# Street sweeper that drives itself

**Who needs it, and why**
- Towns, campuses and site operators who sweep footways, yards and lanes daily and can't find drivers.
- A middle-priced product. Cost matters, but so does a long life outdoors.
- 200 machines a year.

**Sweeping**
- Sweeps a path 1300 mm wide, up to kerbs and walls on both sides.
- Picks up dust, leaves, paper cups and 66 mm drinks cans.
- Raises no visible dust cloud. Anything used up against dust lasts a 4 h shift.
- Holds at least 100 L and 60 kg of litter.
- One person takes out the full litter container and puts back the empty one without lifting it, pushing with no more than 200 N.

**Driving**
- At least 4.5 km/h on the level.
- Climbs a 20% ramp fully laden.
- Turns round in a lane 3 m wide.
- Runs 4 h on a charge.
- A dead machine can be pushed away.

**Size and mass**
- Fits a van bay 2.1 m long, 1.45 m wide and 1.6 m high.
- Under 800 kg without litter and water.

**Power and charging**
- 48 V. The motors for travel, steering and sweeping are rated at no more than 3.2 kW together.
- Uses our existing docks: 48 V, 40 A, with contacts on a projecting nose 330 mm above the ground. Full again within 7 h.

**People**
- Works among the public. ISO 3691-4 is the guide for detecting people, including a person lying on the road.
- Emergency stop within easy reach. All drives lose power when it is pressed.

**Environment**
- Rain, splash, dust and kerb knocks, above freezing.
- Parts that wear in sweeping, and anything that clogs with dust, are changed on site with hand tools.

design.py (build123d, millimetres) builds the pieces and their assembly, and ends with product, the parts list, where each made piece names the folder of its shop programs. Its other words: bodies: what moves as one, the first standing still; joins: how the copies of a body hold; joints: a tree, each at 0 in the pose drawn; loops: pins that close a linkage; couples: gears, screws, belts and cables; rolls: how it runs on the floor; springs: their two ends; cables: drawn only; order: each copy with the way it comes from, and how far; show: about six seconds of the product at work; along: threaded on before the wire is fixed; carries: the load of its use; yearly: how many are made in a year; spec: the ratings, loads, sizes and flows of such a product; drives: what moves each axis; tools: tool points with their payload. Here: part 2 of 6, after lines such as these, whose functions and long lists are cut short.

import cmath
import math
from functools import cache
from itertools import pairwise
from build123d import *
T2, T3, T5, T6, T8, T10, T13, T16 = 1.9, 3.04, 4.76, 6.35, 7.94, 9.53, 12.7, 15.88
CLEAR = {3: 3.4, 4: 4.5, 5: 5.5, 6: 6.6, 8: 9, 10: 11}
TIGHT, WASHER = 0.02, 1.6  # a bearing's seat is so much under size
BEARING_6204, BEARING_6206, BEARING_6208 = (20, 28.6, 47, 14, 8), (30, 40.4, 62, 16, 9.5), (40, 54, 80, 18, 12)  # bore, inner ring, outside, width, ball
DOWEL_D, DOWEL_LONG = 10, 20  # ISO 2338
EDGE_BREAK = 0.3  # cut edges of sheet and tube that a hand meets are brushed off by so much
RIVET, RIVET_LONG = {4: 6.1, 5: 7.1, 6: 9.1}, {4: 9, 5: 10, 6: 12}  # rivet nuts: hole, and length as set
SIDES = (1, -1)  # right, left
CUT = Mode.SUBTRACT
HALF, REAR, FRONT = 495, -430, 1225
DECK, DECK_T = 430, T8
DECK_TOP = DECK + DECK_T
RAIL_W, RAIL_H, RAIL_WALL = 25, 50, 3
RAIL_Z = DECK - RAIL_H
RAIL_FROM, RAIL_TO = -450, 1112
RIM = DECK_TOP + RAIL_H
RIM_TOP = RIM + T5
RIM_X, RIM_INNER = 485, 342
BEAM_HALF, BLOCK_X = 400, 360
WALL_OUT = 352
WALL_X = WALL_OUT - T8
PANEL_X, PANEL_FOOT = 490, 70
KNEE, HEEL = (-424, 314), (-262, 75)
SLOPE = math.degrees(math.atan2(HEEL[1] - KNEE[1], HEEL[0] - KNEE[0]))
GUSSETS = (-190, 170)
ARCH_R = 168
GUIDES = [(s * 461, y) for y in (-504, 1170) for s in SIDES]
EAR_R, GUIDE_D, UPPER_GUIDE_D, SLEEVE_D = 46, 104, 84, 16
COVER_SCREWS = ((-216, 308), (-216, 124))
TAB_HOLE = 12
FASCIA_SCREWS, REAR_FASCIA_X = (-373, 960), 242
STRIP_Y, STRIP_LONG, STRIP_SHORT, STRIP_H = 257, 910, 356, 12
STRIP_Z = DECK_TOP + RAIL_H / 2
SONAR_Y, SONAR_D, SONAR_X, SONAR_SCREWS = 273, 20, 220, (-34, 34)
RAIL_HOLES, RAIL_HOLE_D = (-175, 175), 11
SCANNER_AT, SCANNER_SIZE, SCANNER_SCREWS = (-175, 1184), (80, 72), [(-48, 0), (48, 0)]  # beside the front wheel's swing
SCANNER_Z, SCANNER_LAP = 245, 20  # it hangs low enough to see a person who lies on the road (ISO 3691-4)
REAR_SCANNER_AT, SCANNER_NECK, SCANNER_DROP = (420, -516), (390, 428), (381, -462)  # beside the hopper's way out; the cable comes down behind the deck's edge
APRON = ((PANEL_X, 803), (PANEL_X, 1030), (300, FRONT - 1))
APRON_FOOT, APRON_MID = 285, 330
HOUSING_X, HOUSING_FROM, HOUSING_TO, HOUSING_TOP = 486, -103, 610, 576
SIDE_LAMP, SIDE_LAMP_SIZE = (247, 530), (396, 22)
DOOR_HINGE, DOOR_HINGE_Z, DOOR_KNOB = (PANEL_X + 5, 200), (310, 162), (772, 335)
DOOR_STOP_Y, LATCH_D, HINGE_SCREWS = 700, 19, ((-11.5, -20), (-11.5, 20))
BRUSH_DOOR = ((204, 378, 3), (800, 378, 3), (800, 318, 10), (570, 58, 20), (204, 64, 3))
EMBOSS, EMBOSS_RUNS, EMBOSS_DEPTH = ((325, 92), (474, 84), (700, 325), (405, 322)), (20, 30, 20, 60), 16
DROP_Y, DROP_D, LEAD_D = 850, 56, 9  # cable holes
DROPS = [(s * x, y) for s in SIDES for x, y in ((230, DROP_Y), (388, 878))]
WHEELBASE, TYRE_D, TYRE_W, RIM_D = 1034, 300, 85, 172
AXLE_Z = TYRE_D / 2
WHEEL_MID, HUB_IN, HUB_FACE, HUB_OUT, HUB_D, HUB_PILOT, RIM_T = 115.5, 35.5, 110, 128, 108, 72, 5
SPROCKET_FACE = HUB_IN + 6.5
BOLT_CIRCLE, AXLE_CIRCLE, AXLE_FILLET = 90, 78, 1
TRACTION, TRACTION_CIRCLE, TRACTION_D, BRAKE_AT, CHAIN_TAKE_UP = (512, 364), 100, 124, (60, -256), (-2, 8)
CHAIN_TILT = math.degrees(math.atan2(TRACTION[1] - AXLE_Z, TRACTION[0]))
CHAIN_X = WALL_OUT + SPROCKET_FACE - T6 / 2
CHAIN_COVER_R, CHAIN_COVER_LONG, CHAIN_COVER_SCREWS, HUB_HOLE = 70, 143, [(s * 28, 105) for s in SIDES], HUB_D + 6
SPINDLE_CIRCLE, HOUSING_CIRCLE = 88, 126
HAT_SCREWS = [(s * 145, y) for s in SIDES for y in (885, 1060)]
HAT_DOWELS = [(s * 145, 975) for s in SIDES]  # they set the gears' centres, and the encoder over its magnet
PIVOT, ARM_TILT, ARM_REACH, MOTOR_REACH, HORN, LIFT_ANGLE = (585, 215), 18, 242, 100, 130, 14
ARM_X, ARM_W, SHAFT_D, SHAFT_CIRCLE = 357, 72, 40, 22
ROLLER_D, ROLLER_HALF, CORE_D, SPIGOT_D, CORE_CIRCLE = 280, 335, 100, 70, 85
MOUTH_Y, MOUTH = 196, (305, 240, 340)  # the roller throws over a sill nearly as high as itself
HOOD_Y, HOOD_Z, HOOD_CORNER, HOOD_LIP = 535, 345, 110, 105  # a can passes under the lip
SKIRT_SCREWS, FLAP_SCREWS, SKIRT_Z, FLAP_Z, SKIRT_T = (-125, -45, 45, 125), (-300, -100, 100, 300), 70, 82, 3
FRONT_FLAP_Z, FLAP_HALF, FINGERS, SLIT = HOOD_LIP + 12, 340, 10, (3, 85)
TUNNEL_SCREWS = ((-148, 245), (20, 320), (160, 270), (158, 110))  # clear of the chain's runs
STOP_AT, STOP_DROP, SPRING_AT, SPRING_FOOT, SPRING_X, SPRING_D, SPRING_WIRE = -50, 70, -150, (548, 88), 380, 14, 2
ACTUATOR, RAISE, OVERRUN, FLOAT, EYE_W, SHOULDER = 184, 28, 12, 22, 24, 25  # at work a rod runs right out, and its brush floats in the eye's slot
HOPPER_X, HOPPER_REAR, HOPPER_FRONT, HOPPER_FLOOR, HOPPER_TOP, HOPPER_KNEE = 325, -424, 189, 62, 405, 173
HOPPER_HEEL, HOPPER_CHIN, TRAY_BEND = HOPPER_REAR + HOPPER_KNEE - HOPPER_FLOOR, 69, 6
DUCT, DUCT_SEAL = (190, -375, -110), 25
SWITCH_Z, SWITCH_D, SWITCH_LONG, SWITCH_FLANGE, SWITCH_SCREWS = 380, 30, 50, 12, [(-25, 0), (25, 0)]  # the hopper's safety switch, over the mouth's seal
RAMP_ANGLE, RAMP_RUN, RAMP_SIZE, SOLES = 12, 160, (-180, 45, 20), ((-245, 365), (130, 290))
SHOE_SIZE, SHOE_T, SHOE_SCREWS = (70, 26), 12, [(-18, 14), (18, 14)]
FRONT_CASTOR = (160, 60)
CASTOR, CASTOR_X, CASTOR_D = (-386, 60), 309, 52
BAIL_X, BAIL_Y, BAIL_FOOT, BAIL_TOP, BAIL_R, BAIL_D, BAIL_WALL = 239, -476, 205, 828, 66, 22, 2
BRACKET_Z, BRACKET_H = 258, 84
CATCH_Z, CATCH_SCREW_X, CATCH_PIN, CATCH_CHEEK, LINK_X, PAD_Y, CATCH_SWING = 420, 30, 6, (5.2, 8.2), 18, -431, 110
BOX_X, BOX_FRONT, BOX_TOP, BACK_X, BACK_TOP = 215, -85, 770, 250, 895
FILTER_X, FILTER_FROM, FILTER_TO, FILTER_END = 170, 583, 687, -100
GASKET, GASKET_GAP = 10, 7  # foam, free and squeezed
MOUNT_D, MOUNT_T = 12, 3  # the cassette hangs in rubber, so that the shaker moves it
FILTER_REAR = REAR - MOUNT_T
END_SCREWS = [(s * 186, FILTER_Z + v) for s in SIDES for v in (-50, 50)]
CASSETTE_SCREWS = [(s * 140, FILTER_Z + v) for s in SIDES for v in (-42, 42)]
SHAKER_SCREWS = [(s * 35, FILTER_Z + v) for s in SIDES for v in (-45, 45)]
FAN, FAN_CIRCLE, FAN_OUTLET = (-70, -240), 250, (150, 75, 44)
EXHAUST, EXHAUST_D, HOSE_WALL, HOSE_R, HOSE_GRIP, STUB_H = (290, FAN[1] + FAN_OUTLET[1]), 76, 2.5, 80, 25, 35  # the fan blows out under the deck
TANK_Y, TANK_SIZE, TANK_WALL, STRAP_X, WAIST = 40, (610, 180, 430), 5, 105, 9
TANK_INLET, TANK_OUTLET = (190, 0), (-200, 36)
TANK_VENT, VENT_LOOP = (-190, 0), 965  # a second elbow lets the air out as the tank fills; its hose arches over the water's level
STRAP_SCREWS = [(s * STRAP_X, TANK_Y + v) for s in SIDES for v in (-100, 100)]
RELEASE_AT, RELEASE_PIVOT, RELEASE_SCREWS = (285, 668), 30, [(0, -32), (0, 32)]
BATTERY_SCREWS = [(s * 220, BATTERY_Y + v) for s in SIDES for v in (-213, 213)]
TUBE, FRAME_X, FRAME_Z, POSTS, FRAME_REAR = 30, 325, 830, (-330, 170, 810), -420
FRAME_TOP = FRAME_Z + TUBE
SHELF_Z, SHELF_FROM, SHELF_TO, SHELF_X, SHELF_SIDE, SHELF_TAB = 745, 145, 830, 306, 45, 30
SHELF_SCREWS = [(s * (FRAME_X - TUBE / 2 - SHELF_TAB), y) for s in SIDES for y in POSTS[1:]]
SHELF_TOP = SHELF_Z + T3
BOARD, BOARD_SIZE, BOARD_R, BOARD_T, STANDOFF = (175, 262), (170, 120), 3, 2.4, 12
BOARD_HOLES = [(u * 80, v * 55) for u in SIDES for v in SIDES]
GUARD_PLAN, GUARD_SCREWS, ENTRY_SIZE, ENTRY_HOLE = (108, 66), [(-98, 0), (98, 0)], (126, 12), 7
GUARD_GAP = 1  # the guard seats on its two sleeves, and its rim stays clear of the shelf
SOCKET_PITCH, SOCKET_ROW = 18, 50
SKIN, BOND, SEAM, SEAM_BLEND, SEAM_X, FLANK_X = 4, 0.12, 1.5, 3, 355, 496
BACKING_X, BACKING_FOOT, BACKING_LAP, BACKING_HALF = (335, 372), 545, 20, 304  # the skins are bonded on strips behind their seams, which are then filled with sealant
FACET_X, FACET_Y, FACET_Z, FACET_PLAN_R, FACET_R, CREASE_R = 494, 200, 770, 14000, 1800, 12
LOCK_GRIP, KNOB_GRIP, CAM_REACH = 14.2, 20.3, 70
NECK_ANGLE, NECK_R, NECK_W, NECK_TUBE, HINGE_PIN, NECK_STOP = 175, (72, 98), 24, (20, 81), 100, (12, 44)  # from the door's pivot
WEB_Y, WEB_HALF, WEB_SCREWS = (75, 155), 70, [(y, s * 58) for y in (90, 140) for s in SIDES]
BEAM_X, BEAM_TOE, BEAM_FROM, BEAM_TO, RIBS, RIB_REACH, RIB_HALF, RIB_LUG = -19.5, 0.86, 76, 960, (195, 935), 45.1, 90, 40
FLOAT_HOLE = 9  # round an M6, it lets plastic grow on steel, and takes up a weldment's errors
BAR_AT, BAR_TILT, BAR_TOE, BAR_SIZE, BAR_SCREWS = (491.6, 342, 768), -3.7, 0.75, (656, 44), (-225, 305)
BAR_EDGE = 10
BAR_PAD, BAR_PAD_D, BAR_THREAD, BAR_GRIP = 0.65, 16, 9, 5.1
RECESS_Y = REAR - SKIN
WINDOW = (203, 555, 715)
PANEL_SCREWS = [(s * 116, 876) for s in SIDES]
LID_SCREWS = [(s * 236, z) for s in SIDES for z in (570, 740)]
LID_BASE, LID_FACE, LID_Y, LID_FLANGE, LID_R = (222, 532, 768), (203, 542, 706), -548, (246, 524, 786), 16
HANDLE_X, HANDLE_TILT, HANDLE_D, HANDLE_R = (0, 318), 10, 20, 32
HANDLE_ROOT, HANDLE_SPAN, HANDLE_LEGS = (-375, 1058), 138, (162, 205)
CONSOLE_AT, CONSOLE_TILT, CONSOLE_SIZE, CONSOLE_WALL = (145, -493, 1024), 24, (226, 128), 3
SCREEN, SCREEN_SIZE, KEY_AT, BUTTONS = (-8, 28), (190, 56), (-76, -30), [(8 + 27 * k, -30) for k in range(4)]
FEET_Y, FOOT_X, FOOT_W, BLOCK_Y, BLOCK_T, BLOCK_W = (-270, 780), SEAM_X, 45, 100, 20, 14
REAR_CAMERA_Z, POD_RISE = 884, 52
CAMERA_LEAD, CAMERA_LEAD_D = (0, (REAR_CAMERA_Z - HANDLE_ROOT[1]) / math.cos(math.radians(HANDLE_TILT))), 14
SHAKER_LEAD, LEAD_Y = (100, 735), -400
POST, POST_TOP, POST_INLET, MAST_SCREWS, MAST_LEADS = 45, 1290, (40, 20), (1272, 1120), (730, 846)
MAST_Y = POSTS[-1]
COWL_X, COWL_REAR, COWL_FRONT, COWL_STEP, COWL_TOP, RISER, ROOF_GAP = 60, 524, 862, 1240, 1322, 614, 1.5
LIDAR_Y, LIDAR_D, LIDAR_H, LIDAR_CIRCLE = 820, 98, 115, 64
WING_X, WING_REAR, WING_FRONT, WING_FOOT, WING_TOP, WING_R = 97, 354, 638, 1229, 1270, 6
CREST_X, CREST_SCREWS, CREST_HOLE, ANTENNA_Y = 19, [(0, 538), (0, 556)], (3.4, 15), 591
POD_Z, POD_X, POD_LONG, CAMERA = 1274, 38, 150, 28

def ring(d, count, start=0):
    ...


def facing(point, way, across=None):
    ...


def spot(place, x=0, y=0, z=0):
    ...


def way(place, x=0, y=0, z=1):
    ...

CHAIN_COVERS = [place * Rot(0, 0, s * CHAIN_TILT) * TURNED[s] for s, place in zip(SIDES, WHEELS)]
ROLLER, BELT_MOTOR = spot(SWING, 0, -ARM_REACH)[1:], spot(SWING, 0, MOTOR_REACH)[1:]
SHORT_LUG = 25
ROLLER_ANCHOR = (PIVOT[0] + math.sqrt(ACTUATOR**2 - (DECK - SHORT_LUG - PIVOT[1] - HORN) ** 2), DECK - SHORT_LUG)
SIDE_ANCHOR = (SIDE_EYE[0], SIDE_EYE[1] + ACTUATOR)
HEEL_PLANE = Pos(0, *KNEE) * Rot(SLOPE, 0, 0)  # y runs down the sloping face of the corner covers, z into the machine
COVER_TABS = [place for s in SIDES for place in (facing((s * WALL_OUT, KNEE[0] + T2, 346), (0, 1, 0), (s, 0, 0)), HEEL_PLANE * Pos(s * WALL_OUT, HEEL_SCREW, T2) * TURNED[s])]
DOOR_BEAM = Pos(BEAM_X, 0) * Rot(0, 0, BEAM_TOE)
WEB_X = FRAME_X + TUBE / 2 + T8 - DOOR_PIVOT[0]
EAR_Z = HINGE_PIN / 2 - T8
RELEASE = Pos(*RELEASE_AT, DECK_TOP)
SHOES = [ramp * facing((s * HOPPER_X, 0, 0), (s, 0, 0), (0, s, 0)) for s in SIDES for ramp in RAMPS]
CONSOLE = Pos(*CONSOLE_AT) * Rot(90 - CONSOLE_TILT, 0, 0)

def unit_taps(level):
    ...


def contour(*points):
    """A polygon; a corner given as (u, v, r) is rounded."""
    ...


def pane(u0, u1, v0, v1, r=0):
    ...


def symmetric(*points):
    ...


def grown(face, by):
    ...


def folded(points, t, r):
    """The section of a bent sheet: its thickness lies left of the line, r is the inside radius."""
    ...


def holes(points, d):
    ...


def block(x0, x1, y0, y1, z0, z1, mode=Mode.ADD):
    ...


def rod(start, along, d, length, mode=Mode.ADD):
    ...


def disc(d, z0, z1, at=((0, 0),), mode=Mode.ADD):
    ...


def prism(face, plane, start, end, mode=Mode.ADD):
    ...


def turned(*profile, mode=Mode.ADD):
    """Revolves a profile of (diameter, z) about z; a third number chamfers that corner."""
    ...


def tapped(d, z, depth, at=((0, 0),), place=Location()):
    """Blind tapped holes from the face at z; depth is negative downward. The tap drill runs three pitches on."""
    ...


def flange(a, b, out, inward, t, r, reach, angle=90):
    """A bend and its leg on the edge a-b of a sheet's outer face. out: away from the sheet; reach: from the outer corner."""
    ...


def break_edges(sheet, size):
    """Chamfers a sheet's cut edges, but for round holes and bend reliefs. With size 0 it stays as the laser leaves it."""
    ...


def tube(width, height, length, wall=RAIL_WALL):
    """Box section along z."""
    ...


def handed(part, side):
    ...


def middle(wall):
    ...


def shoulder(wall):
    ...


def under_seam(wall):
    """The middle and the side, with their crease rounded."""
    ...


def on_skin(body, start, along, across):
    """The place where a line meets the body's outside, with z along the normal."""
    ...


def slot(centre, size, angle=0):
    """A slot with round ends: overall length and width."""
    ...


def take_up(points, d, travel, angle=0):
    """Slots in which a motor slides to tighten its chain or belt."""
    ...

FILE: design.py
@cache
def lid_body(wall):
    """The rear box: a frustum with rounded edges on its flange."""
    def slope(base, face, sign):
        """Where a sloping wall meets the flange and the face, drawn in by wall."""
        lean = (face - base) / (RECESS_Y - LID_Y)
        inset = sign * wall * math.hypot(1, lean)
        return (base - inset, RECESS_Y), (face - inset - lean * wall, LID_Y + wall)

    side, low, high = (slope(*sizes) for sizes in zip(LID_BASE, LID_FACE, (1, -1, 1)))
    with BuildPart() as box:
        prism(symmetric(*side), Plane.XY, 470, 840)
        prism(contour(*((y, z) for z, y in (*low, *reversed(high)))), Plane.YZ, -300, 300, Mode.INTERSECT)
        fillet(box.edges().filter_by(lambda e: e.center().Y < RECESS_Y - 20), LID_R - wall)
        block(-300, 300, RECESS_Y - SKIN + wall, RECESS_Y + 10 + wall, 470, 840)
    return box.part


def make_box_cover():
    with BuildPart() as part:
        add(lid_body(0))
        add(lid_body(SKIN), mode=CUT)
        block(-LID_FLANGE[0], LID_FLANGE[0], LID_Y - 1, RECESS_Y, *LID_FLANGE[1:], Mode.INTERSECT)
        for x, z in LID_SCREWS:
            rod((x, RECESS_Y, z), (0, -1, 0), 7, SKIN, CUT)
    return part.part


def skin_arc(body, start, along, xs):
    """An arc in the XZ plane through three points of a body's outside."""
    return Edge.make_three_point_arc(*((x, on_skin(body, (x, *start), along, (1, 0, 0)).position.Z) for x in xs))


def make_hood_foot():
    top = skin_arc(shoulder(-BOND), (FEET_Y[1], 0), (0, 0, 1), (FOOT_X, FOOT_X + 20, FOOT_X + FOOT_W))
    with BuildPart() as part:
        prism(Face(Wire([top, *Wire.make_polygon([top @ 1, (FOOT_X + FOOT_W, RIM_TOP), (FOOT_X, RIM_TOP), top @ 0], False).edges()])), Plane.XZ, -BLOCK_T / 2, BLOCK_T / 2)
        rod((FOOT_X, 0, RIM_TOP + TAB_HOLE), (1, 0, 0), FLOAT_HOLE, FOOT_W, CUT)
    return part.part


def make_hood_block():  # carries the seam strip, and stands on the frame
    rail, (inner, outer) = FRAME_X + TUBE / 2, BACKING_X
    top = [(x, min(on_skin(under_seam(2 * (SKIN + BOND)), (x, BLOCK_Y + s * BLOCK_T / 2, 1300), (0, 0, -1), (1, 0, 0)).position.Z for s in SIDES)) for x in (inner, SEAM_X - 8, SEAM_X, SEAM_X + 6, outer)]
    leg = [(outer, 1085), (rail + BLOCK_W, 1040), (rail + BLOCK_W, FRAME_Z), (rail, FRAME_Z), (rail, FRAME_TOP), (322, FRAME_TOP), (322, 1100)]
    with BuildPart() as part:
        prism(contour(*top, *leg), Plane.XZ, -BLOCK_T / 2, BLOCK_T / 2)
        rod((rail, 0, FRAME_Z + TUBE / 2), (1, 0, 0), CLEAR[6], BLOCK_W, CUT)
    return part.part


def make_hinge_plate(half=FRAME_TOP - FACET_Z, d=8):  # welded on the frame's rail
    with BuildPart() as part:
        with BuildSketch(Plane.YZ):
            add(pane(*WEB_Y, -half, half, 5))
            holes(WEB_SCREWS, d)
        extrude(amount=T8)
    return part.part


def make_hinge_web():  # screwed on through the door's opening, once the hood is down
    return make_hinge_plate(WEB_HALF, CLEAR[8])


def make_hinge_ear():
    with BuildPart() as part:
        with BuildSketch():
            add(contour((WEB_X + T8, WEB_Y[0]), (-8, -16, 10), (14, -16, 12), (14, 54, 6), (WEB_X + T8, WEB_Y[1])))
            Circle(6, mode=CUT)
        extrude(amount=T8)
    return part.part


def make_hinge_stop():  # spaces the ears, and the necks open against it
    with BuildPart() as part:
        disc(NECK_STOP[0], -EAR_Z, EAR_Z)
    return part.part


def make_hinge_neck():
    inner, outer = NECK_R
    with BuildPart() as part:
        with BuildSketch():
            Circle(outer)
            Circle(inner, mode=CUT)
            add(contour((0, 0), (-10, outer), (-outer, outer), (-outer, 0)), mode=Mode.INTERSECT)
            add(Rot(0, 0, NECK_ANGLE) * pane(5, outer - 1, -NECK_W / 2, NECK_W / 2))
            add(DOOR_BEAM * contour((RAIL_W / 2 - 3, inner), (RAIL_W / 2 - 3, 160, 4), (3 - RAIL_W / 2, 160, 4), (-45, inner)))
            Circle(NECK_TUBE[0] / 2 + 0.1, mode=CUT)  # a saddle for the tube
        extrude(amount=T10)
    return part.part


def make_neck_tube():
    d, length = NECK_TUBE
    with BuildPart() as part:
        disc(d, -length / 2, length / 2)
        disc(14, -length / 2, length / 2, mode=CUT)
    return part.part


def make_door_beam():
    with BuildPart() as part:
        tube(RAIL_W, RAIL_H, BEAM_TO - BEAM_FROM)
        for y in RIBS:
            rod((0, -RAIL_H, y - BEAM_FROM), (0, 1, 0), RIVET[6], 2 * RAIL_H, CUT)
    return part.part


def make_door_rib():  # bonded in the door, and screwed to its beam
    edge, notch = RIB_REACH - RIB_HALF**2 / 2 / FACET_R, RAIL_H / 2 + 0.1
    crown = Edge.make_three_point_arc((edge, -RIB_HALF), (RIB_REACH, 0), (edge, RIB_HALF))
    half = [(edge, RIB_HALF), (edge - 8, RIB_HALF), (RAIL_W / 2 + 2, RIB_LUG), (-RAIL_W / 2, RIB_LUG), (-RAIL_W / 2, notch), (RAIL_W / 2, notch)]
    with BuildPart() as part:
        prism(Face(Wire([crown, *Wire.make_polygon([*half, *((x, -z) for x, z in reversed(half))], False).edges()])), Plane.XZ, -BLOCK_T / 2, BLOCK_T / 2)
        disc(FLOAT_HOLE, -RIB_LUG, RIB_LUG, mode=CUT)
    return part.part


def make_door_bar():
    with BuildPart() as part:
        with BuildSketch():
            SlotOverall(*BAR_SIZE)
        extrude(amount=T16)
        fillet(part.faces().sort_by(Axis.Z)[-1].edges(), BAR_EDGE)
        disc(BAR_PAD_D, -BAR_PAD, 0, [(u, 0) for u in BAR_SCREWS])
        tapped(6, -BAR_PAD, BAR_THREAD, [(u, 0) for u in BAR_SCREWS])
    return part.part


def handle_line():
    """The centre line of a push handle, (y, z) from its upper root."""
    return [(0, 0), (-HANDLE_LEGS[0], 0), (-HANDLE_LEGS[1], -HANDLE_SPAN), (0, -HANDLE_SPAN)]


def make_push_handle():
    with BuildPart() as part:
        with BuildLine(Plane.YZ):
            FilletPolyline(*handle_line(), radius=HANDLE_R)
        with BuildSketch(Plane.XZ):
            Circle(HANDLE_D / 2)
        sweep()
        for z in (0, -HANDLE_SPAN):
            tapped(8, 0, -18, place=facing((0, 0, z), (0, 1, 0)))
    return part.part


def console_body(wall):
    """In the console's own frame: z is square to its face."""
    width, height = (v - 2 * wall for v in CONSOLE_SIZE)
    with BuildPart() as body:
        with BuildSketch(Plane.XY.offset(-40)):
            RectangleRounded(width + 6, height + 6, 15 - wall)
        with BuildSketch(Plane.XY.offset(-wall)):
            RectangleRounded(width, height, 12 - wall)
        loft()
        fillet(body.faces().sort_by(Axis.Z)[-1].edges(), 4.5 - wall)
    return body.part


def console_windows():
    with BuildPart() as windows:
        prism(Pos(*SCREEN) * pane(-70, 70, -13, 13, 4), Plane.XY, -CONSOLE_WALL, 0)
        disc(22.3, -CONSOLE_WALL, 0, [KEY_AT])
        disc(16.3, -CONSOLE_WALL, 0, BUTTONS)
    return windows.part


def under_console():
    return middle(-BOND).moved(CONSOLE.inverse())


def make_console():
    with BuildPart() as part:
        add(console_body(0))
        add([console_body(CONSOLE_WALL), console_windows()], mode=CUT)
        add(under_console(), mode=CUT)
    return part.part


def make_rear_pod():
    with BuildPart() as part:
        prism(folded([(90, 0), (70, 0), (30, -POD_RISE), (-30, -POD_RISE), (-70, 0), (-90, 0)], T2, 2.5), Plane.XY, -19, 19)
        rod((0, -POD_RISE, 0), (0, -1, 0), 22.4, T2, CUT)
    return part.part


# ======== Mast
def over_roof(y):
    return (y, round(on_skin(middle(0), (0, y, 1300), (0, 0, -1), (1, 0, 0)).position.Z + ROOF_GAP, 1))


def cowl_line():
    return [over_roof(COWL_FRONT), (COWL_FRONT, COWL_TOP), (681, COWL_TOP), (RISER, 1282), (RISER, COWL_STEP), (COWL_REAR, COWL_STEP), over_roof(COWL_REAR)]


def make_cowl_side(edge=EDGE_BREAK):
    front, *corners, rear = cowl_line()
    with BuildPart() as part:
        with BuildSketch(Plane.YZ):
            add(contour(front, *((*p, 2.5 if p == (RISER, COWL_STEP) else 2.5 + T2) for p in corners), rear, *(over_roof(y) for y in (610, 695, 780))))
            holes([(MAST_Y, z) for z in MAST_SCREWS], CLEAR[6])
            add([slot((743, z), (112, 7)) for z in (1176, 1156)], mode=CUT)
        extrude(amount=T2)
        break_edges(part.part, edge)
    return part.part


def make_cowl_back(edge=EDGE_BREAK):
    with BuildPart() as part:
        prism(folded(cowl_line(), T2, 2.5), Plane.YZ, T2 - COWL_X, COWL_X - T2)
        disc(12, COWL_STEP - T2, COWL_STEP, [(0, ANTENNA_Y), *CREST_SCREWS], CUT)
        disc(CLEAR[5], COWL_TOP - T2, COWL_TOP, [(x, LIDAR_Y + y) for x, y in ring(LIDAR_CIRCLE, 3, 270)], CUT)
        disc(20, COWL_TOP - T2, COWL_TOP, [(0, MAST_Y)], CUT)
        rod((0, COWL_FRONT, POD_Z), (0, -1, 0), 16, T2, CUT)
        break_edges(part.part, edge)
    return part.part


def make_cowl_sleeve():
    return make_guide_sleeve(COWL_X - T2 - POST / 2)


def make_mast_wing(edge=EDGE_BREAK):
    x, bend = WING_X - WING_R - T2, WING_TOP - WING_R - T2
    with BuildPart() as part:
        block(-x, x, WING_REAR, WING_FRONT, WING_TOP - T2, WING_TOP)
        flange((2 - x, WING_REAR, WING_TOP), (x - 2, WING_REAR, WING_TOP), (0, -1, 0), (0, 0, -1), T2, WING_R, 54, 50)
        for s in SIDES:
            flange((s * x, WING_REAR + 2, WING_TOP), (s * x, WING_FRONT, WING_TOP), (s, 0, 0), (0, 0, -1), T2, WING_R, WING_TOP - WING_FOOT)
            prism(contour((WING_REAR + 2, bend - 2), (WING_REAR - 10, bend - 2), (318, WING_FOOT), (470, WING_FOOT), (570, 1198), (WING_FRONT, WING_FOOT)), Plane.YZ, s * (WING_X - T2), s * WING_X)
        block(-COWL_X - 0.3, COWL_X + 0.3, RISER, WING_FRONT, WING_TOP - T2, WING_TOP, CUT)
        disc(CLEAR[4], WING_TOP - T2, WING_TOP, CREST_SCREWS, CUT)
        disc(12, WING_TOP - T2, WING_TOP, [(0, ANTENNA_Y)], CUT)
        break_edges(part.part, edge)
    return part.part


def make_wing_strut(edge=EDGE_BREAK):
    with BuildPart() as part:
        with BuildSketch(Plane.YZ):
            add(contour(over_roof(264), (345, WING_FOOT), (372, WING_TOP - T2), (600, WING_TOP - T2), (600, 1222), (420, 1222, 10), over_roof(340)))
        extrude(amount=T5)
        break_edges(part.part, edge)
    return part.part


def crest_outline():
    return contour((525, WING_TOP), (566, WING_TOP), (568, 1314, 6), (662, 1314, 6), (679, COWL_TOP + 1), (716, COWL_TOP + 1), (724, 1335, 3), (560, 1331, 10))


def make_mast_crest():
    with BuildPart() as part:
        prism(crest_outline(), Plane.YZ, -CREST_X, CREST_X)
        d, depth = CREST_HOLE
        disc(d, WING_TOP, WING_TOP + depth, CREST_SCREWS, CUT)
        with Locations(*((x, y, WING_TOP + depth) for x, y in CREST_SCREWS)):
            Cone(d / 2, 0, 0.3 * d, align=(Align.CENTER, Align.CENTER, Align.MIN), mode=CUT)
    return part.part


def make_front_pod():
    top = CAMERA / 2 + T2
    with BuildPart() as part:
        prism(folded([(POD_X, -36), (POD_X, top), (-POD_X, top), (-POD_X, -36)], T2, 2.5), Plane.XZ, -POD_LONG, 0)
        prism(contour((87, -36), (99, -27), (POD_LONG - 8, -24), (POD_LONG, 2), (POD_LONG, -36)), Plane.YZ, -POD_X, POD_X, CUT)
        prism(pane(47, 81, -20, 0, 3), Plane.YZ, -POD_X, POD_X, CUT)
    return part.part


def make_mast_post():
    with BuildPart() as part:
        disc(POST, 0, POST_TOP - FRAME_TOP)
        disc(POST - 2 * RAIL_WALL, 0, POST_TOP - FRAME_TOP, mode=CUT)
        for z in MAST_SCREWS:
            rod((-POST, 0, z - FRAME_TOP), (1, 0, 0), RIVET[6], 2 * POST, CUT)
        rod((0, 0, POST_INLET[0]), (0, -1, 0), POST_INLET[1], POST, CUT)
    return part.part


# ======== Chassis
def make_deck(edge=EDGE_BREAK):
    with BuildPart() as part:
        with BuildSketch(Plane.XY.offset(DECK)):
            (x, rear), (_, front) = GUIDES[0], GUIDES[2]
            add(symmetric((BLOCK_X - 4, REAR), (BLOCK_X - 4, RAIL_FROM), (x - EAR_R, RAIL_FROM, 8), (x - EAR_R, rear), (HALF, rear), (HALF, front), (BEAM_HALF, FRONT)))
            with Locations(*GUIDES):
                Circle(EAR_R)
            add(pane(-DUCT[0], *DUCT, 15), mode=CUT)
            holes(GUIDES, CLEAR[10])
            holes([(0, WHEELBASE)], 100.2)
            holes([(x, WHEELBASE + y) for x, y in ring(HOUSING_CIRCLE, 6)], CLEAR[8])
            holes(DROPS, DROP_D)
            holes([EXHAUST], EXHAUST_D - 4)
            holes(HAT_DOWELS, DOWEL_D)
            holes(BATTERY_SCREWS + HAT_SCREWS, 8)
            holes(STRAP_SCREWS + [spot(RELEASE, *p)[:2] for p in RELEASE_SCREWS], 6)
            holes(unit_taps(DECK_TOP), 5)
        extrude(amount=DECK_T)
        break_edges(part.part, edge)
    return part.part


def make_side_plate(edge=EDGE_BREAK):
    with BuildPart() as part:
        with BuildSketch(Plane.YZ):
            add(contour((KNEE[0], DECK), KNEE, HEEL, (-250, PANEL_FOOT), (600, PANEL_FOOT, 20), (730, 120, 20), (775, 200, 20), (800, 340, 20), (1080, 340, 20), (1150, RAIL_Z + 2),
                        (FRONT - RAIL_W, RAIL_Z + 2), (FRONT - RAIL_W, DECK)))
            add(slot((ROLLER[0], 65), (492, ROLLER_D + 12), 90), mode=CUT)
            holes([(0, AXLE_Z)], 40.3)
            holes([(y, AXLE_Z + z) for y, z in ring(AXLE_CIRCLE, 6, 30)], 8)
            take_up([TRACTION], 60.3, CHAIN_TAKE_UP, CHAIN_TILT)
            take_up([(TRACTION[0] + y, TRACTION[1] + z) for y, z in ring(TRACTION_CIRCLE, 4, CHAIN_TILT)], CLEAR[8], CHAIN_TAKE_UP, CHAIN_TILT)
            holes([spot(CHAIN_COVERS[0], *p)[1:] for p in CHAIN_COVER_SCREWS], 6)
            holes([PIVOT], 48.2)
            add(slot((BELT_MOTOR[0] + 2, BELT_MOTOR[1] - 9), (162, 128), 101), mode=CUT)
            holes([ROLLER_ANCHOR, SIDE_ANCHOR], 22)  # for the key
            holes([(ROLLER[0] + u, z) for u, z in TUNNEL_SCREWS] + [SPRING_FOOT], 6)
        extrude(amount=T8)
        break_edges(part.part, edge)
    return part.part


def make_side_rail():
    with BuildPart() as part:
        tube(RAIL_W, RAIL_H, RAIL_TO - RAIL_FROM)
        chamfer(part.edges().filter_by(Plane.XY), EDGE_BREAK)
        for y, d in ((0, SONAR_D), *((y, CLEAR[4]) for y in SONAR_SCREWS)):
            rod((-RAIL_W, 0, RAIL_TO - SONAR_Y - y), (1, 0, 0), d, 2 * RAIL_W, CUT)
        for y in RAIL_HOLES:
            rod((0, 0, RAIL_TO - y), (1, 0, 0), RAIL_HOLE_D, RAIL_W, CUT)
    return part.part


def make_rim_rail():
    with BuildPart() as part:
        tube(RAIL_W, RAIL_H, RAIL_TO - RAIL_FROM)
        for y in FASCIA_SCREWS:
            rod((0, 0, RAIL_TO - y), (1, 0, 0), RIVET[6], RAIL_W, CUT)
        rod((-RAIL_W, 0, RAIL_TO - STRIP_Y), (1, 0, 0), LEAD_D, 2 * RAIL_W, CUT)
    return part.part


def make_front_beam():
    with BuildPart() as part:
        tube(RAIL_W, RAIL_H, 2 * BEAM_HALF)
        rod((-RAIL_W, 0, BEAM_HALF), (1, 0, 0), LEAD_D, 2 * RAIL_W, CUT)
    return part.part


def make_rim_beam():
    with BuildPart() as part:
        tube(RAIL_W, RAIL_H, 2 * BEAM_HALF)
        chamfer(part.edges().filter_by(Plane.XY), EDGE_BREAK)
    return part.part


def make_cross_beam():
    with BuildPart() as part:
        tube(RAIL_W, RAIL_H, 2 * WALL_X)
    return part.part


def make_corner_block():
    with BuildPart() as part:
        tube(RAIL_W, RAIL_H, HALF - RAIL_W - BLOCK_X)
    return part.part


def make_rear_beam():
    with BuildPart() as part:
        block(-WALL_X, WALL_X, REAR, REAR + 30, DECK - 20, DECK)
        for s in SIDES:
            tapped(6, 0, -12, place=facing((s * CATCH_SCREW_X, REAR, CATCH_Z), (0, -1, 0)))
    return part.part


def make_rim_plate(edge=EDGE_BREAK):
    with BuildPart() as part:
        with BuildSketch():
            (x, rear), (_, front) = GUIDES[0], GUIDES[2]
            add(contour((BACK_X, REAR), (264, REAR), (276, -456, 10), (x - 30, rear + 20), (x, rear), (RIM_X + 2, rear), (RIM_X + 2, front), (BEAM_HALF, FRONT - 5),
                        (0, FRONT - 5), (0, 1160), (RIM_INNER, 1160, 60), (RIM_INNER, -385, 20), (BACK_X, -385)))
            with Locations((x, rear), (x, front)):
                Circle(EAR_R)
            holes([(x, rear), (x, front)], CLEAR[10])
        extrude(amount=T5)
        break_edges(part.part, edge)
    return part.part


def make_guide_foot():
    with BuildPart() as part:
        with BuildSketch():
            Circle(EAR_R)
            add(pane(-30, 30, 0, 74, 4))
            Circle(CLEAR[8] / 2, mode=CUT)
        extrude(amount=T6)
    return part.part


def make_gusset(edge=EDGE_BREAK):
    with BuildPart() as part:
        with BuildSketch(Plane.XZ):
            add(contour((WALL_OUT, 80), (PANEL_X - T3, 80), (PANEL_X - T3, RAIL_Z), (HALF - RAIL_W, RAIL_Z), (HALF - RAIL_W, DECK), (WALL_OUT, DECK)))
            add(pane(CHAIN_X - 16, CHAIN_X + 16, 140, 300, 10), mode=CUT)
        extrude(amount=-T6)
        break_edges(part.part, edge)
    return part.part


def hinge_holes():
    return [(DOOR_HINGE[1] + y, z + v) for z in DOOR_HINGE_Z for y, v in HINGE_SCREWS]


def make_arch_panel(edge=EDGE_BREAK):
    with BuildPart() as part:
        with BuildSketch(Plane.YZ):
            add(pane(-232, DOOR_HINGE[1] - 4, PANEL_FOOT, RAIL_Z))
            add(slot((0, AXLE_Z - 100), (2 * ARCH_R + 200, 2 * ARCH_R), 90), mode=CUT)
            holes(COVER_SCREWS, RIVET[6])
            holes(hinge_holes(), RIVET[4])
        extrude(amount=T3)
        break_edges(part.part, edge)
    return part.part


def make_tab(reach=TAB_HOLE):
    with BuildPart() as part:
        with BuildSketch():
            add(contour((0, -15), (reach + TAB_HOLE, -15, 4), (reach + TAB_HOLE, 15, 4), (0, 15)))
            holes([(reach, 0)], 6)
        extrude(amount=T6)
    return part.part


def make_shelf_tab():
    return make_tab(SHELF_TAB)


def make_scanner_plate():  # its leg laps the inside of the apron
    front = APRON[-1][1] - T3 - SCANNER_AT[1]
    with BuildPart() as part:
        prism(folded([(-SCANNER_SIZE[1] / 2, 0), (front, 0), (front, APRON_FOOT + SCANNER_LAP - SCANNER_Z)], T5, 5.5), Plane.YZ, -58, 58)
        disc(5, 0, T5, SCANNER_SCREWS, CUT)
    return part.part


def make_rear_scanner_plate():  # hangs on the right corner block by a neck, which leaves room for the cable
    (x, y), half = REAR_SCANNER_AT, SCANNER_SIZE[1] / 2
    with BuildPart() as part:
        prism(folded([(y - half, SCANNER_Z), (RAIL_FROM, SCANNER_Z), (RAIL_FROM, RAIL_Z + 40)], T5, 5.5), Plane.YZ, x - 58, x + 58)
        for x0, x1 in ((x - 59, SCANNER_NECK[0]), (SCANNER_NECK[1], x + 59)):
            block(x0, x1, y + half + 2, RAIL_FROM + 1, SCANNER_Z - 1, DECK, CUT)
        disc(5, SCANNER_Z, SCANNER_Z + T5, [(x + u, y + v) for u, v in SCANNER_SCREWS], CUT)
    return part.part


def make_lug(drop=SHORT_LUG):
    with BuildPart() as part:
        with BuildSketch(Plane.YZ):
            add(contour((-20, drop), (-14, -14, 11), (14, -14, 11), (20, drop)))
            Circle(4, mode=CUT)
        extrude(amount=T10)
    return part.part


def make_long_lug():
    return make_lug(DECK - SIDE_ANCHOR[1])


def make_stop_block():
    with BuildPart() as part:
        with BuildSketch():
            add(contour((WALL_OUT - ARM_X - T10 / 2, -18), (12, -18, 4), (12, 18, 4), (WALL_OUT - ARM_X - T10 / 2, 18)))
            Circle(4, mode=CUT)
        extrude(amount=T10)
    return part.part


def make_apron(edge=EDGE_BREAK):
    with BuildPart() as part:
        prism(folded([*APRON, *((-x, y) for x, y in reversed(APRON))], T3, 4), Plane.XY, APRON_FOOT, RAIL_Z)
        for x, d in [(0, 20), *((s * SONAR_X, SONAR_D) for s in SIDES), *((s * 85, RIVET[5]) for s in SIDES)]:
            rod((x, FRONT, APRON_MID), (0, -1, 0), d, 10, CUT)
        break_edges(part.part, edge)
    return part.part


def make_mouth_plate(edge=EDGE_BREAK):
    with BuildPart() as part:
        with BuildSketch(Plane.XZ.offset(-MOUTH_Y)):
            add(pane(-WALL_X, WALL_X, PANEL_FOOT, DECK))
            add(pane(-MOUTH[0], *MOUTH, 10), mode=CUT)
            holes([(x, FLAP_Z) for x in FLAP_SCREWS], RIVET[6])
            holes([(0, SWITCH_Z)], SWITCH_D + 1)
            holes([(x, SWITCH_Z) for x, _ in SWITCH_SCREWS], CLEAR[4])
        extrude(amount=-T3)
        break_edges(part.part, edge)
    return part.part


def make_tunnel_hood():
    with BuildPart() as part:
        prism(folded([(MOUTH_Y + T3, HOOD_Z), (HOOD_Y - HOOD_CORNER, HOOD_Z), (HOOD_Y, HOOD_Z - HOOD_CORNER), (HOOD_Y, HOOD_LIP)], T3, 4), Plane.YZ, -WALL_X, WALL_X)
        for x in FLAP_SCREWS:
            rod((x, HOOD_Y, FRONT_FLAP_Z), (0, 1, 0), RIVET[6], T3, CUT)
    return part.part


def make_ramp():
    start, end, depth = RAMP_SIZE
    with BuildPart() as part:
        with BuildSketch(Plane.YZ):
            add(contour((start, -depth), (end, -depth), (end, 0), (start + 20, 0, 40), (start, -6)))
        extrude(amount=T16)
    return part.part


def make_lamp_housing(side=1, edge=EDGE_BREAK):
    x, top, front = HOUSING_X, HOUSING_TOP - 2.5 - T2, HOUSING_TO - 2.5 - T2
    with BuildPart() as part:
        prism(pane(HOUSING_FROM, front, RIM_TOP, top), Plane.YZ, x - T2, x)
        flange((x, HOUSING_FROM + 3, top), (x, front - 3, top), (0, 0, 1), (-1, 0, 0), T2, 2.5, 36)
        flange((x, front, RIM_TOP), (x, front, top - 3), (0, 1, 0), (-1, 0, 0), T2, 2.5, 36)
        flange((x, HOUSING_FROM, RIM_TOP), (x, HOUSING_FROM, top - 1), (0, -1, 0), (-1, 0, 0), T2, 2.5, 100, 15)
        wing = Plane((x, HOUSING_FROM, 0), (-math.sin(math.radians(15)), -math.cos(math.radians(15)), 0), (-math.cos(math.radians(15)), math.sin(math.radians(15)), 0))
        for z in (RIM_TOP, top - 1):  # the rear end comes to a point
            prism(contour((14, z), (101, 526 + math.copysign(3, z - 526)), (101, z)), wing, -5, 5, CUT)
        prism(slot(SIDE_LAMP, SIDE_LAMP_SIZE), Plane.YZ, x - T2, x, CUT)
        break_edges(part.part, edge)
    return handed(part.part, side)


def make_corner_cover(side=1, edge=EDGE_BREAK):
    x, r, inner = PANEL_X + T2, 12, WALL_OUT + 2
    back, top, seam = r + T2, RAIL_Z - 1, GUSSETS[0] - 2
    lead = back * math.tan(math.radians(90 + SLOPE) / 2)
    run = math.dist(KNEE, HEEL)
    knee, heel = spot(HEEL_PLANE, x, lead, back), spot(HEEL_PLANE, x, run, back)
    with BuildPart() as part:
        prism(contour((seam, top), (knee[1], top), knee[1:], heel[1:], (heel[1] + 6, HEEL[1]), (seam, HEEL[1], 4)), Plane.YZ, PANEL_X, x)
        flange((x, knee[1], top), (x, knee[1], knee[2] + 2), (0, -1, 0), (-1, 0, 0), T2, r, x - inner)
        flange(spot(HEEL_PLANE, x, lead + 2, back), spot(HEEL_PLANE, x, run - 4, back), way(HEEL_PLANE, z=-1), (-1, 0, 0), T2, r, x - inner)
        block(inner, x - back - 4, KNEE[0], KNEE[0] + T2, KNEE[1] + 1, top)  # both legs run on to meet at the knee
        prism(pane(inner, x - back - 4, 1, 20), Plane(HEEL_PLANE), 0, T2)
        for y, z in COVER_SCREWS:
            rod((PANEL_X, y, z), (1, 0, 0), CLEAR[6], T2, CUT)
        for tab in COVER_TABS[:2]:
            rod(spot(tab, TAB_HOLE), way(tab, z=-1), CLEAR[6], T2, CUT)
        break_edges(part.part, edge)
    return handed(part.part, side)


@cache
def embossed(wall):
    """What lies behind the brush door's outer face, less wall; the emboss is a flat-floored pocket with sloping walls, the gentlest at the rear."""
    def level(depth):
        lines = []
        for a, b, run in zip(EMBOSS, EMBOSS[1:] + EMBOSS[:1], EMBOSS_RUNS):
            along = (complex(*b) - complex(*a)) / math.dist(a, b)
            lines.append((complex(*a) + 1j * along * (run * depth - wall * math.hypot(run, EMBOSS_DEPTH)) / EMBOSS_DEPTH, along))
        points = [p + u * ((q - p) / v).imag / (u / v).imag for (p, u), (q, v) in zip(lines, lines[1:] + lines[:1])]
        return Wire.make_polygon([(PANEL_X - depth, p.real, p.imag) for p in points])

    well = Solid.make_loft([level(-8), level(EMBOSS_DEPTH + wall)], True)
    well = well.fillet(8 + wall, [e for e in well.edges() if e.center().X < PANEL_X + 7])
    sunk = Solid.make_box(60, 700, 420, Plane((PANEL_X - wall - 60, 150, 10))).cut(well).solid()
    return sunk.fillet(10 - wall, sunk.faces().sort_by(Axis.X)[-1].inner_wires()[0].edges())


def make_brush_door(side=1, edge=EDGE_BREAK):
    with BuildPart() as part:
        add(embossed(0))
        add(embossed(T2), mode=CUT)
        prism(contour(*BRUSH_DOOR), Plane.YZ, PANEL_X - 30, PANEL_X + 1, Mode.INTERSECT)
        rod((PANEL_X, *DOOR_KNOB), (-1, 0, 0), LATCH_D + 0.5, T2, CUT)
        break_edges(part.part, edge)
    return handed(part.part, side)


def make_latch_cam():
    with BuildPart() as part:
        with BuildSketch():
            add(pane(-10, CAM_REACH, -9, 9, 6))
            add(pane(-3.65, 3.65, -3.65, 3.65, 0.3), mode=CUT)
        extrude(amount=T3)
    return part.part


def make_side_fascia(edge=EDGE_BREAK):
    with BuildPart() as part:
        with BuildSketch(Plane.YZ):
            add(pane(RAIL_FROM, FASCIA_SCREWS[1] + 20, DECK_TOP + 1, RIM - 0.5, 2))
            add(slot((STRIP_Y, STRIP_Z), (STRIP_LONG + 1, STRIP_H + 1)), mode=CUT)
            holes([(y, STRIP_Z) for y in FASCIA_SCREWS], CLEAR[6])
        extrude(amount=T2)
        break_edges(part.part, edge)
    return part.part


def make_rear_fascia(edge=EDGE_BREAK):
    with BuildPart() as part:
        with BuildSketch(Plane.XZ.offset(-REAR)):
            add(pane(-350, 350, DECK_TOP + 1, RIM - 0.5, 2))
            add(slot((0, STRIP_Z), (STRIP_SHORT + 1, STRIP_H + 1)), mode=CUT)
            holes([(s * REAR_FASCIA_X, STRIP_Z) for s in SIDES], CLEAR[6])
        extrude(amount=T2)
        break_edges(part.part, edge)
    return part.part


def make_guide_roller(d=GUIDE_D):
    with BuildPart() as part:
        turned((SLEEVE_D + 0.3, 0.3, 0.5), (30, 0.3, 0.5), (30, 7), (d, 7, 3), (d, RAIL_H - 7, 3), (30, RAIL_H - 7), (30, RAIL_H - 0.3, 0.5), (SLEEVE_D + 0.3, RAIL_H - 0.3, 0.5))
    return part.part


def make_guide_axle():
    with BuildPart() as part:
        disc(SLEEVE_D, 0, RAIL_H)
        tapped(10, RAIL_H, -20)
        tapped(8, 0, 12)
    return part.part


def make_guide_sleeve(length=RAIL_H):
    with BuildPart() as part:
        disc(SLEEVE_D, 0, length)
        disc(CLEAR[10], 0, length, mode=CUT)
    return part.part


# ======== Upper frame, filter box and tank
def make_frame_post():
    with BuildPart() as part:
        tube(TUBE, TUBE, FRAME_Z - DECK_TOP)
    return part.part

def make_frame_rail():
    with BuildPart() as part:
        tube(TUBE, TUBE, POSTS[-1] + TUBE / 2 - FRAME_REAR)
        rod((-TUBE, 0, POSTS[-1] + TUBE / 2 - BLOCK_Y), (1, 0, 0), RIVET[6], 2 * TUBE, CUT)
    return part.part


def make_frame_tie():
    with BuildPart() as part:
        tube(TUBE, TUBE, 2 * FRAME_X - TUBE)
        for z in (SHELF_TAB, 2 * FRAME_X - TUBE - SHELF_TAB):  # a driver passes to the shelf's screws
            rod((0, -TUBE, z), (0, 1, 0), 12, 2 * TUBE, CUT)
    return part.part


def make_handle_plate():
    foot = (HANDLE_ROOT[1] - FRAME_TOP) / math.cos(math.radians(HANDLE_TILT)) - T6 * math.tan(math.radians(HANDLE_TILT))
    with BuildPart() as part:
        with BuildSketch(Plane.XZ):
            add(contour((-20, -foot), (HANDLE_X[1] + 15, -foot), (HANDLE_X[1] + 15, 14, 8), (-20, 14, 8)))
            add(pane(40, 270, -110, -15, 15), mode=CUT)
            holes([(x, z) for x in HANDLE_X for z in (0, -HANDLE_SPAN)], CLEAR[8])
            holes([CAMERA_LEAD], CAMERA_LEAD_D)
        extrude(amount=-T6)
    return part.part


def make_back_plate():
    with BuildPart() as part:
        with BuildSketch(Plane.XZ.offset(-REAR)):
            add(symmetric((RIM_X - RAIL_W, DECK_TOP), (RIM_X - RAIL_W, RIM), (BACK_X, RIM), (BACK_X, BACK_TOP + 5, 40)))
            add(pane(-FILTER_X - 2, FILTER_X + 2, FILTER_FROM - 2, FILTER_TO + 2, 2), mode=CUT)
            holes(END_SCREWS + PANEL_SCREWS + LID_SCREWS + [(s * REAR_FASCIA_X, STRIP_Z) for s in SIDES], RIVET[6])
            holes([SHAKER_LEAD, (0, REAR_CAMERA_Z), (0, STRIP_Z), (SCANNER_DROP[0], STRIP_Z)], LEAD_D)
        extrude(amount=-T3)
    return part.part


def make_filter_box():
    with BuildPart() as part:
        prism(folded([(BOX_X, REAR + T3), (BOX_X, BOX_FRONT), (-BOX_X, BOX_FRONT), (-BOX_X, REAR + T3)], T3, 4), Plane.XY, DECK_TOP, BOX_TOP)
        rod((BOX_X, LEAD_Y, STRIP_Z), (-1, 0, 0), LEAD_D, T3, CUT)
    return part.part


def make_filter_ledge():
    x, front = BOX_X - T3, BOX_FRONT - T3
    with BuildPart() as part:
        with BuildSketch():
            add(symmetric((x, REAR + T3), (x, front, 5)))
            add(pane(20 - FILTER_X, FILTER_X - 20, REAR + 25, FILTER_END - 20, 8), mode=CUT)
        extrude(amount=T3)
    return part.part


def make_filter_gasket():
    with BuildPart() as part:
        with BuildSketch():
            add(pane(-FILTER_X, FILTER_X, REAR + 5, FILTER_END, 8))
            add(pane(20 - FILTER_X, FILTER_X - 20, REAR + 25, FILTER_END - 20, 8), mode=CUT)
        extrude(amount=GASKET)
    return part.part


def make_fan_plate():
    with BuildPart() as part:
        with BuildSketch(Plane.XY.offset(BOX_TOP)):
            add(symmetric((BOX_X + 5, REAR + T3), (BOX_X + 5, BOX_FRONT + 5, 10)))
            holes([FAN], 120)
            holes([(SHAKER_LEAD[0], LEAD_Y)], LEAD_D)
            holes([(FAN[0] + x, FAN[1] + y) for x, y in ring(FAN_CIRCLE, 4)], RIVET[6])
        extrude(amount=T3)
    return part.part


def make_exhaust_stub():
    with BuildPart() as part:
        disc(EXHAUST_D, 0, STUB_H)
        disc(EXHAUST_D - 4, 0, STUB_H, mode=CUT)
    return part.part


def make_filter_end():
    with BuildPart() as part:
        with BuildSketch(Plane.XZ.offset(-FILTER_REAR)):
            add(pane(5 - WINDOW[0], WINDOW[0] - 5, WINDOW[1] + 5, WINDOW[2] - 5, 8))
            holes(END_SCREWS, MOUNT_D)
            holes(CASSETTE_SCREWS, CLEAR[6])
            holes(SHAKER_SCREWS, 6)
        extrude(amount=T8)
    return part.part


def make_shelf():
    x, top = SHELF_X, SHELF_Z + SHELF_SIDE
    with BuildPart() as part:
        prism(folded([(-x, top), (-x, SHELF_Z), (x, SHELF_Z), (x, top)], T3, 4), Plane.XZ, -SHELF_TO, -SHELF_FROM)
        disc(CLEAR[8], SHELF_Z, SHELF_TOP, SHELF_SCREWS, CUT)
        disc(RIVET[5], SHELF_Z, SHELF_TOP, unit_taps(SHELF_TOP), CUT)
        for d, points in ((RIVET[6], GUARD_SCREWS), (4.2, BOARD_HOLES)):
            disc(d, SHELF_Z, SHELF_TOP, [(BOARD[0] + x, BOARD[1] + y) for x, y in points], CUT)
    return part.part


def make_board():
    with BuildPart() as part:
        with BuildSketch():
            RectangleRounded(*BOARD_SIZE, BOARD_R)
            holes(BOARD_HOLES, 3.2)
        extrude(amount=BOARD_T)
    return part.part


def guard_plan():
    x, y = GUARD_PLAN
    return pane(-x, x, -y, y, 8)


def entry_slots():
    return [slot((0, s * SOCKET_ROW), ENTRY_SIZE) for s in SIDES]


def make_board_guard():  # a lid over the board; the leads enter through two rubber strips
    with BuildPart() as part:
        add(cover_body(guard_plan(), 0))
        add(cover_body(guard_plan(), SKIN), mode=CUT)
        block(-200, 200, -100, 100, GUARD_GAP, 100, Mode.INTERSECT)
        extrude(entry_slots(), 100, dir=(0, 0, 1), mode=CUT)
        disc(7, 0, 100, GUARD_SCREWS, CUT)
    return part.part


@cache
def tank_body(wall):
    x, y = TANK_SIZE[0] / 2, TANK_SIZE[1] / 2
    face = [(x, -y, 25), (x, y, 25), (STRAP_X + 45, y, 30), (STRAP_X + 20, y - WAIST, 30), (STRAP_X - 20, y - WAIST, 30), (STRAP_X - 45, y, 30)]  # the straps lie in the waists
    half = [*((p[0], -p[1], p[2]) for p in reversed(face[2:])), *face]
    with BuildPart() as body:
        prism(grown(symmetric(*half), -wall), Plane.XY, wall, TANK_SIZE[2] - wall)
        fillet(body.edges().group_by(Axis.Z)[0] + body.edges().group_by(Axis.Z)[-1], 15 - wall)
    return body.part


def make_water_tank():
    with BuildPart() as part:
        add(tank_body(0))
        add(tank_body(TANK_WALL), mode=CUT)
        disc(25, TANK_SIZE[2] - 10, TANK_SIZE[2], [TANK_INLET], CUT)
        disc(16, TANK_SIZE[2] - 10, TANK_SIZE[2], [TANK_VENT], CUT)
        rod((TANK_OUTLET[0], TANK_SIZE[1] / 2, TANK_OUTLET[1]), (0, -1, 0), 16, 10, CUT)
    return part.part


# ======== Hopper
def make_hopper_tray():
    with BuildPart() as part:
        prism(folded([(HOPPER_REAR, HOPPER_TOP - T3), (HOPPER_REAR, HOPPER_KNEE), (HOPPER_HEEL, HOPPER_FLOOR), (HOPPER_FRONT - HOPPER_CHIN, HOPPER_FLOOR),
                      (HOPPER_FRONT, HOPPER_FLOOR + HOPPER_CHIN), (HOPPER_FRONT, MOUTH[1])], T3, TRAY_BEND), Plane.YZ, T3 - HOPPER_X, HOPPER_X - T3)
    return part.part


def make_hopper_top():
    with BuildPart() as part:
        prism(folded([(HOPPER_FRONT, MOUTH[2]), (HOPPER_FRONT, HOPPER_TOP), (HOPPER_REAR, HOPPER_TOP)], T3, 4), Plane.YZ, T3 - HOPPER_X, HOPPER_X - T3)
        prism(pane(-DUCT[0], *DUCT, 15), Plane.XY, HOPPER_TOP - T3, HOPPER_TOP, CUT)
    return part.part


def make_hopper_side(edge=EDGE_BREAK):
    r = TRAY_BEND + T3
    with BuildPart() as part:
        with BuildSketch(Plane.YZ):
            add(contour((HOPPER_REAR, HOPPER_TOP), (HOPPER_REAR, HOPPER_KNEE, r), (HOPPER_HEEL, HOPPER_FLOOR, r), (HOPPER_FRONT - HOPPER_CHIN, HOPPER_FLOOR, r),
                        (HOPPER_FRONT, HOPPER_FLOOR + HOPPER_CHIN, r), (HOPPER_FRONT, HOPPER_TOP, 7)))
            holes([spot(shoe, *p)[1:] for shoe in SHOES[:2] for p in SHOE_SCREWS], RIVET[6])
        extrude(amount=T3)
        break_edges(part.part, edge)
    return part.part


def make_castor_ear():
    with BuildPart() as part:
        with BuildSketch(Plane.YZ):
            add(contour((HOPPER_REAR + 12, HOPPER_KNEE - 12), (CASTOR[0] - 16, CASTOR[1] - 16, 12), (CASTOR[0] + 20, CASTOR[1] - 16, 12), (HOPPER_HEEL - 20, HOPPER_FLOOR + 20)))
            holes([CASTOR], 8)
        extrude(amount=T8)
    return part.part


def make_front_ear():
    y, z = FRONT_CASTOR
    with BuildPart() as part:
        with BuildSketch(Plane.YZ):
            add(contour((HOPPER_FRONT - HOPPER_CHIN + 6, HOPPER_FLOOR + 6), (y - 10, z - 16, 10), (y + 16, z - 16, 12), (HOPPER_FRONT - 6, HOPPER_FLOOR + HOPPER_CHIN - 6)))
            holes([FRONT_CASTOR], 8)
        extrude(amount=T8)
    return part.part


def make_hopper_shoe():
    half, height = SHOE_SIZE[0] / 2, SHOE_SIZE[1]
    with BuildPart() as part:
        with BuildSketch():
            add(symmetric((half - 12, 0, 20), (half, 6, 3), (half, height, 3)))
            holes(SHOE_SCREWS, CLEAR[6])
        extrude(amount=SHOE_T)
    return part.part


def make_castor():
    with BuildPart() as part:
        turned((10.3, 0.4, 0.5), (CASTOR_D, 0.4, 4), (CASTOR_D, SHOULDER - 0.4, 4), (10.3, SHOULDER - 0.4, 0.5))
    return part.part


def bail_line():
    return [(BAIL_X, BAIL_FOOT), (BAIL_X, BAIL_TOP), (-BAIL_X, BAIL_TOP), (-BAIL_X, BAIL_FOOT)]


def make_hopper_handle():
    with BuildPart() as part:
        with BuildLine(Plane.XZ):
            FilletPolyline(*bail_line(), radius=BAIL_R)
        with BuildSketch(Plane.XY.offset(BAIL_FOOT)):
            with Locations((BAIL_X, 0)):
                Circle(BAIL_D / 2)
                Circle(BAIL_D / 2 - BAIL_WALL, mode=CUT)
        sweep()
    return part.part


def make_handle_bracket():
    with BuildPart() as part:
        prism(folded([(20, BRACKET_H / 2), (-28, BRACKET_H / 2), (-28, -BRACKET_H / 2), (20, -BRACKET_H / 2)], T3, 4), Plane.XZ, BAIL_Y - HOPPER_REAR, 18)
        disc(BAIL_D + 0.3, -BRACKET_H, BRACKET_H, mode=CUT)
    return part.part


def make_duct_collar(thickness=T6):
    with BuildPart() as part:
        with BuildSketch():
            add(pane(-DUCT[0] - 22, DUCT[0] + 22, DUCT[1] - 22, DUCT[2] + 22, 20))
            add(pane(-DUCT[0], *DUCT, 15), mode=CUT)
        extrude(amount=-thickness)
    return part.part


def make_duct_seal():
    return make_duct_collar(DUCT_SEAL)


def make_mouth_seal():
    with BuildPart() as part:
        with BuildSketch(Plane.XZ.offset(-MOUTH_Y)):
            add(pane(-HOPPER_X - 10, HOPPER_X + 10, MOUTH[1] - 20, MOUTH[2] + 20, 10))
            add(pane(-MOUTH[0], *MOUTH, 10), mode=CUT)
        extrude(amount=GASKET)
    return part.part


# ======== Wheels and steering; z runs outward from the face that the axle is bolted to
def make_stub_axle():
    d = BEARING_6206[0]
    with BuildPart() as part:
        turned((0, -7), (40, -7, 1), (40, 0), (100, 0, 0.5), (100, 8, 0.5), (54, 8), (38, 24), (38, HUB_IN, 0.3), (d, HUB_IN), (d, HUB_OUT - 0.5, 1), (0, HUB_OUT - 0.5))
        fillet(part.edges().filter_by(GeomType.CIRCLE).filter_by_position(Axis.Z, HUB_IN - 0.1, HUB_IN + 0.1).sort_by(SortBy.RADIUS)[0], AXLE_FILLET)
        disc(CLEAR[8], 0, 8, ring(AXLE_CIRCLE, 6), CUT)
        tapped(10, HUB_OUT - 0.5, -24)
    return part.part


def make_wheel_hub():
    seat, width = BEARING_6206[2] - TIGHT, BEARING_6206[3]
    with BuildPart() as part:
        turned((seat, HUB_IN, 0.5), (HUB_PILOT, HUB_IN, 0.5), (HUB_PILOT, SPROCKET_FACE), (HUB_D, SPROCKET_FACE, 1), (HUB_D, HUB_FACE, 1), (HUB_PILOT, HUB_FACE), (HUB_PILOT, HUB_OUT + 6, 0.5),
               (seat, HUB_OUT + 6, 0.5), (seat, HUB_OUT - width), (56, HUB_OUT - width), (56, HUB_IN + width), (seat, HUB_IN + width))
        tapped(10, HUB_FACE, -20, ring(BOLT_CIRCLE, 5))
        tapped(8, SPROCKET_FACE, 14, ring(BOLT_CIRCLE, 5))
    return part.part
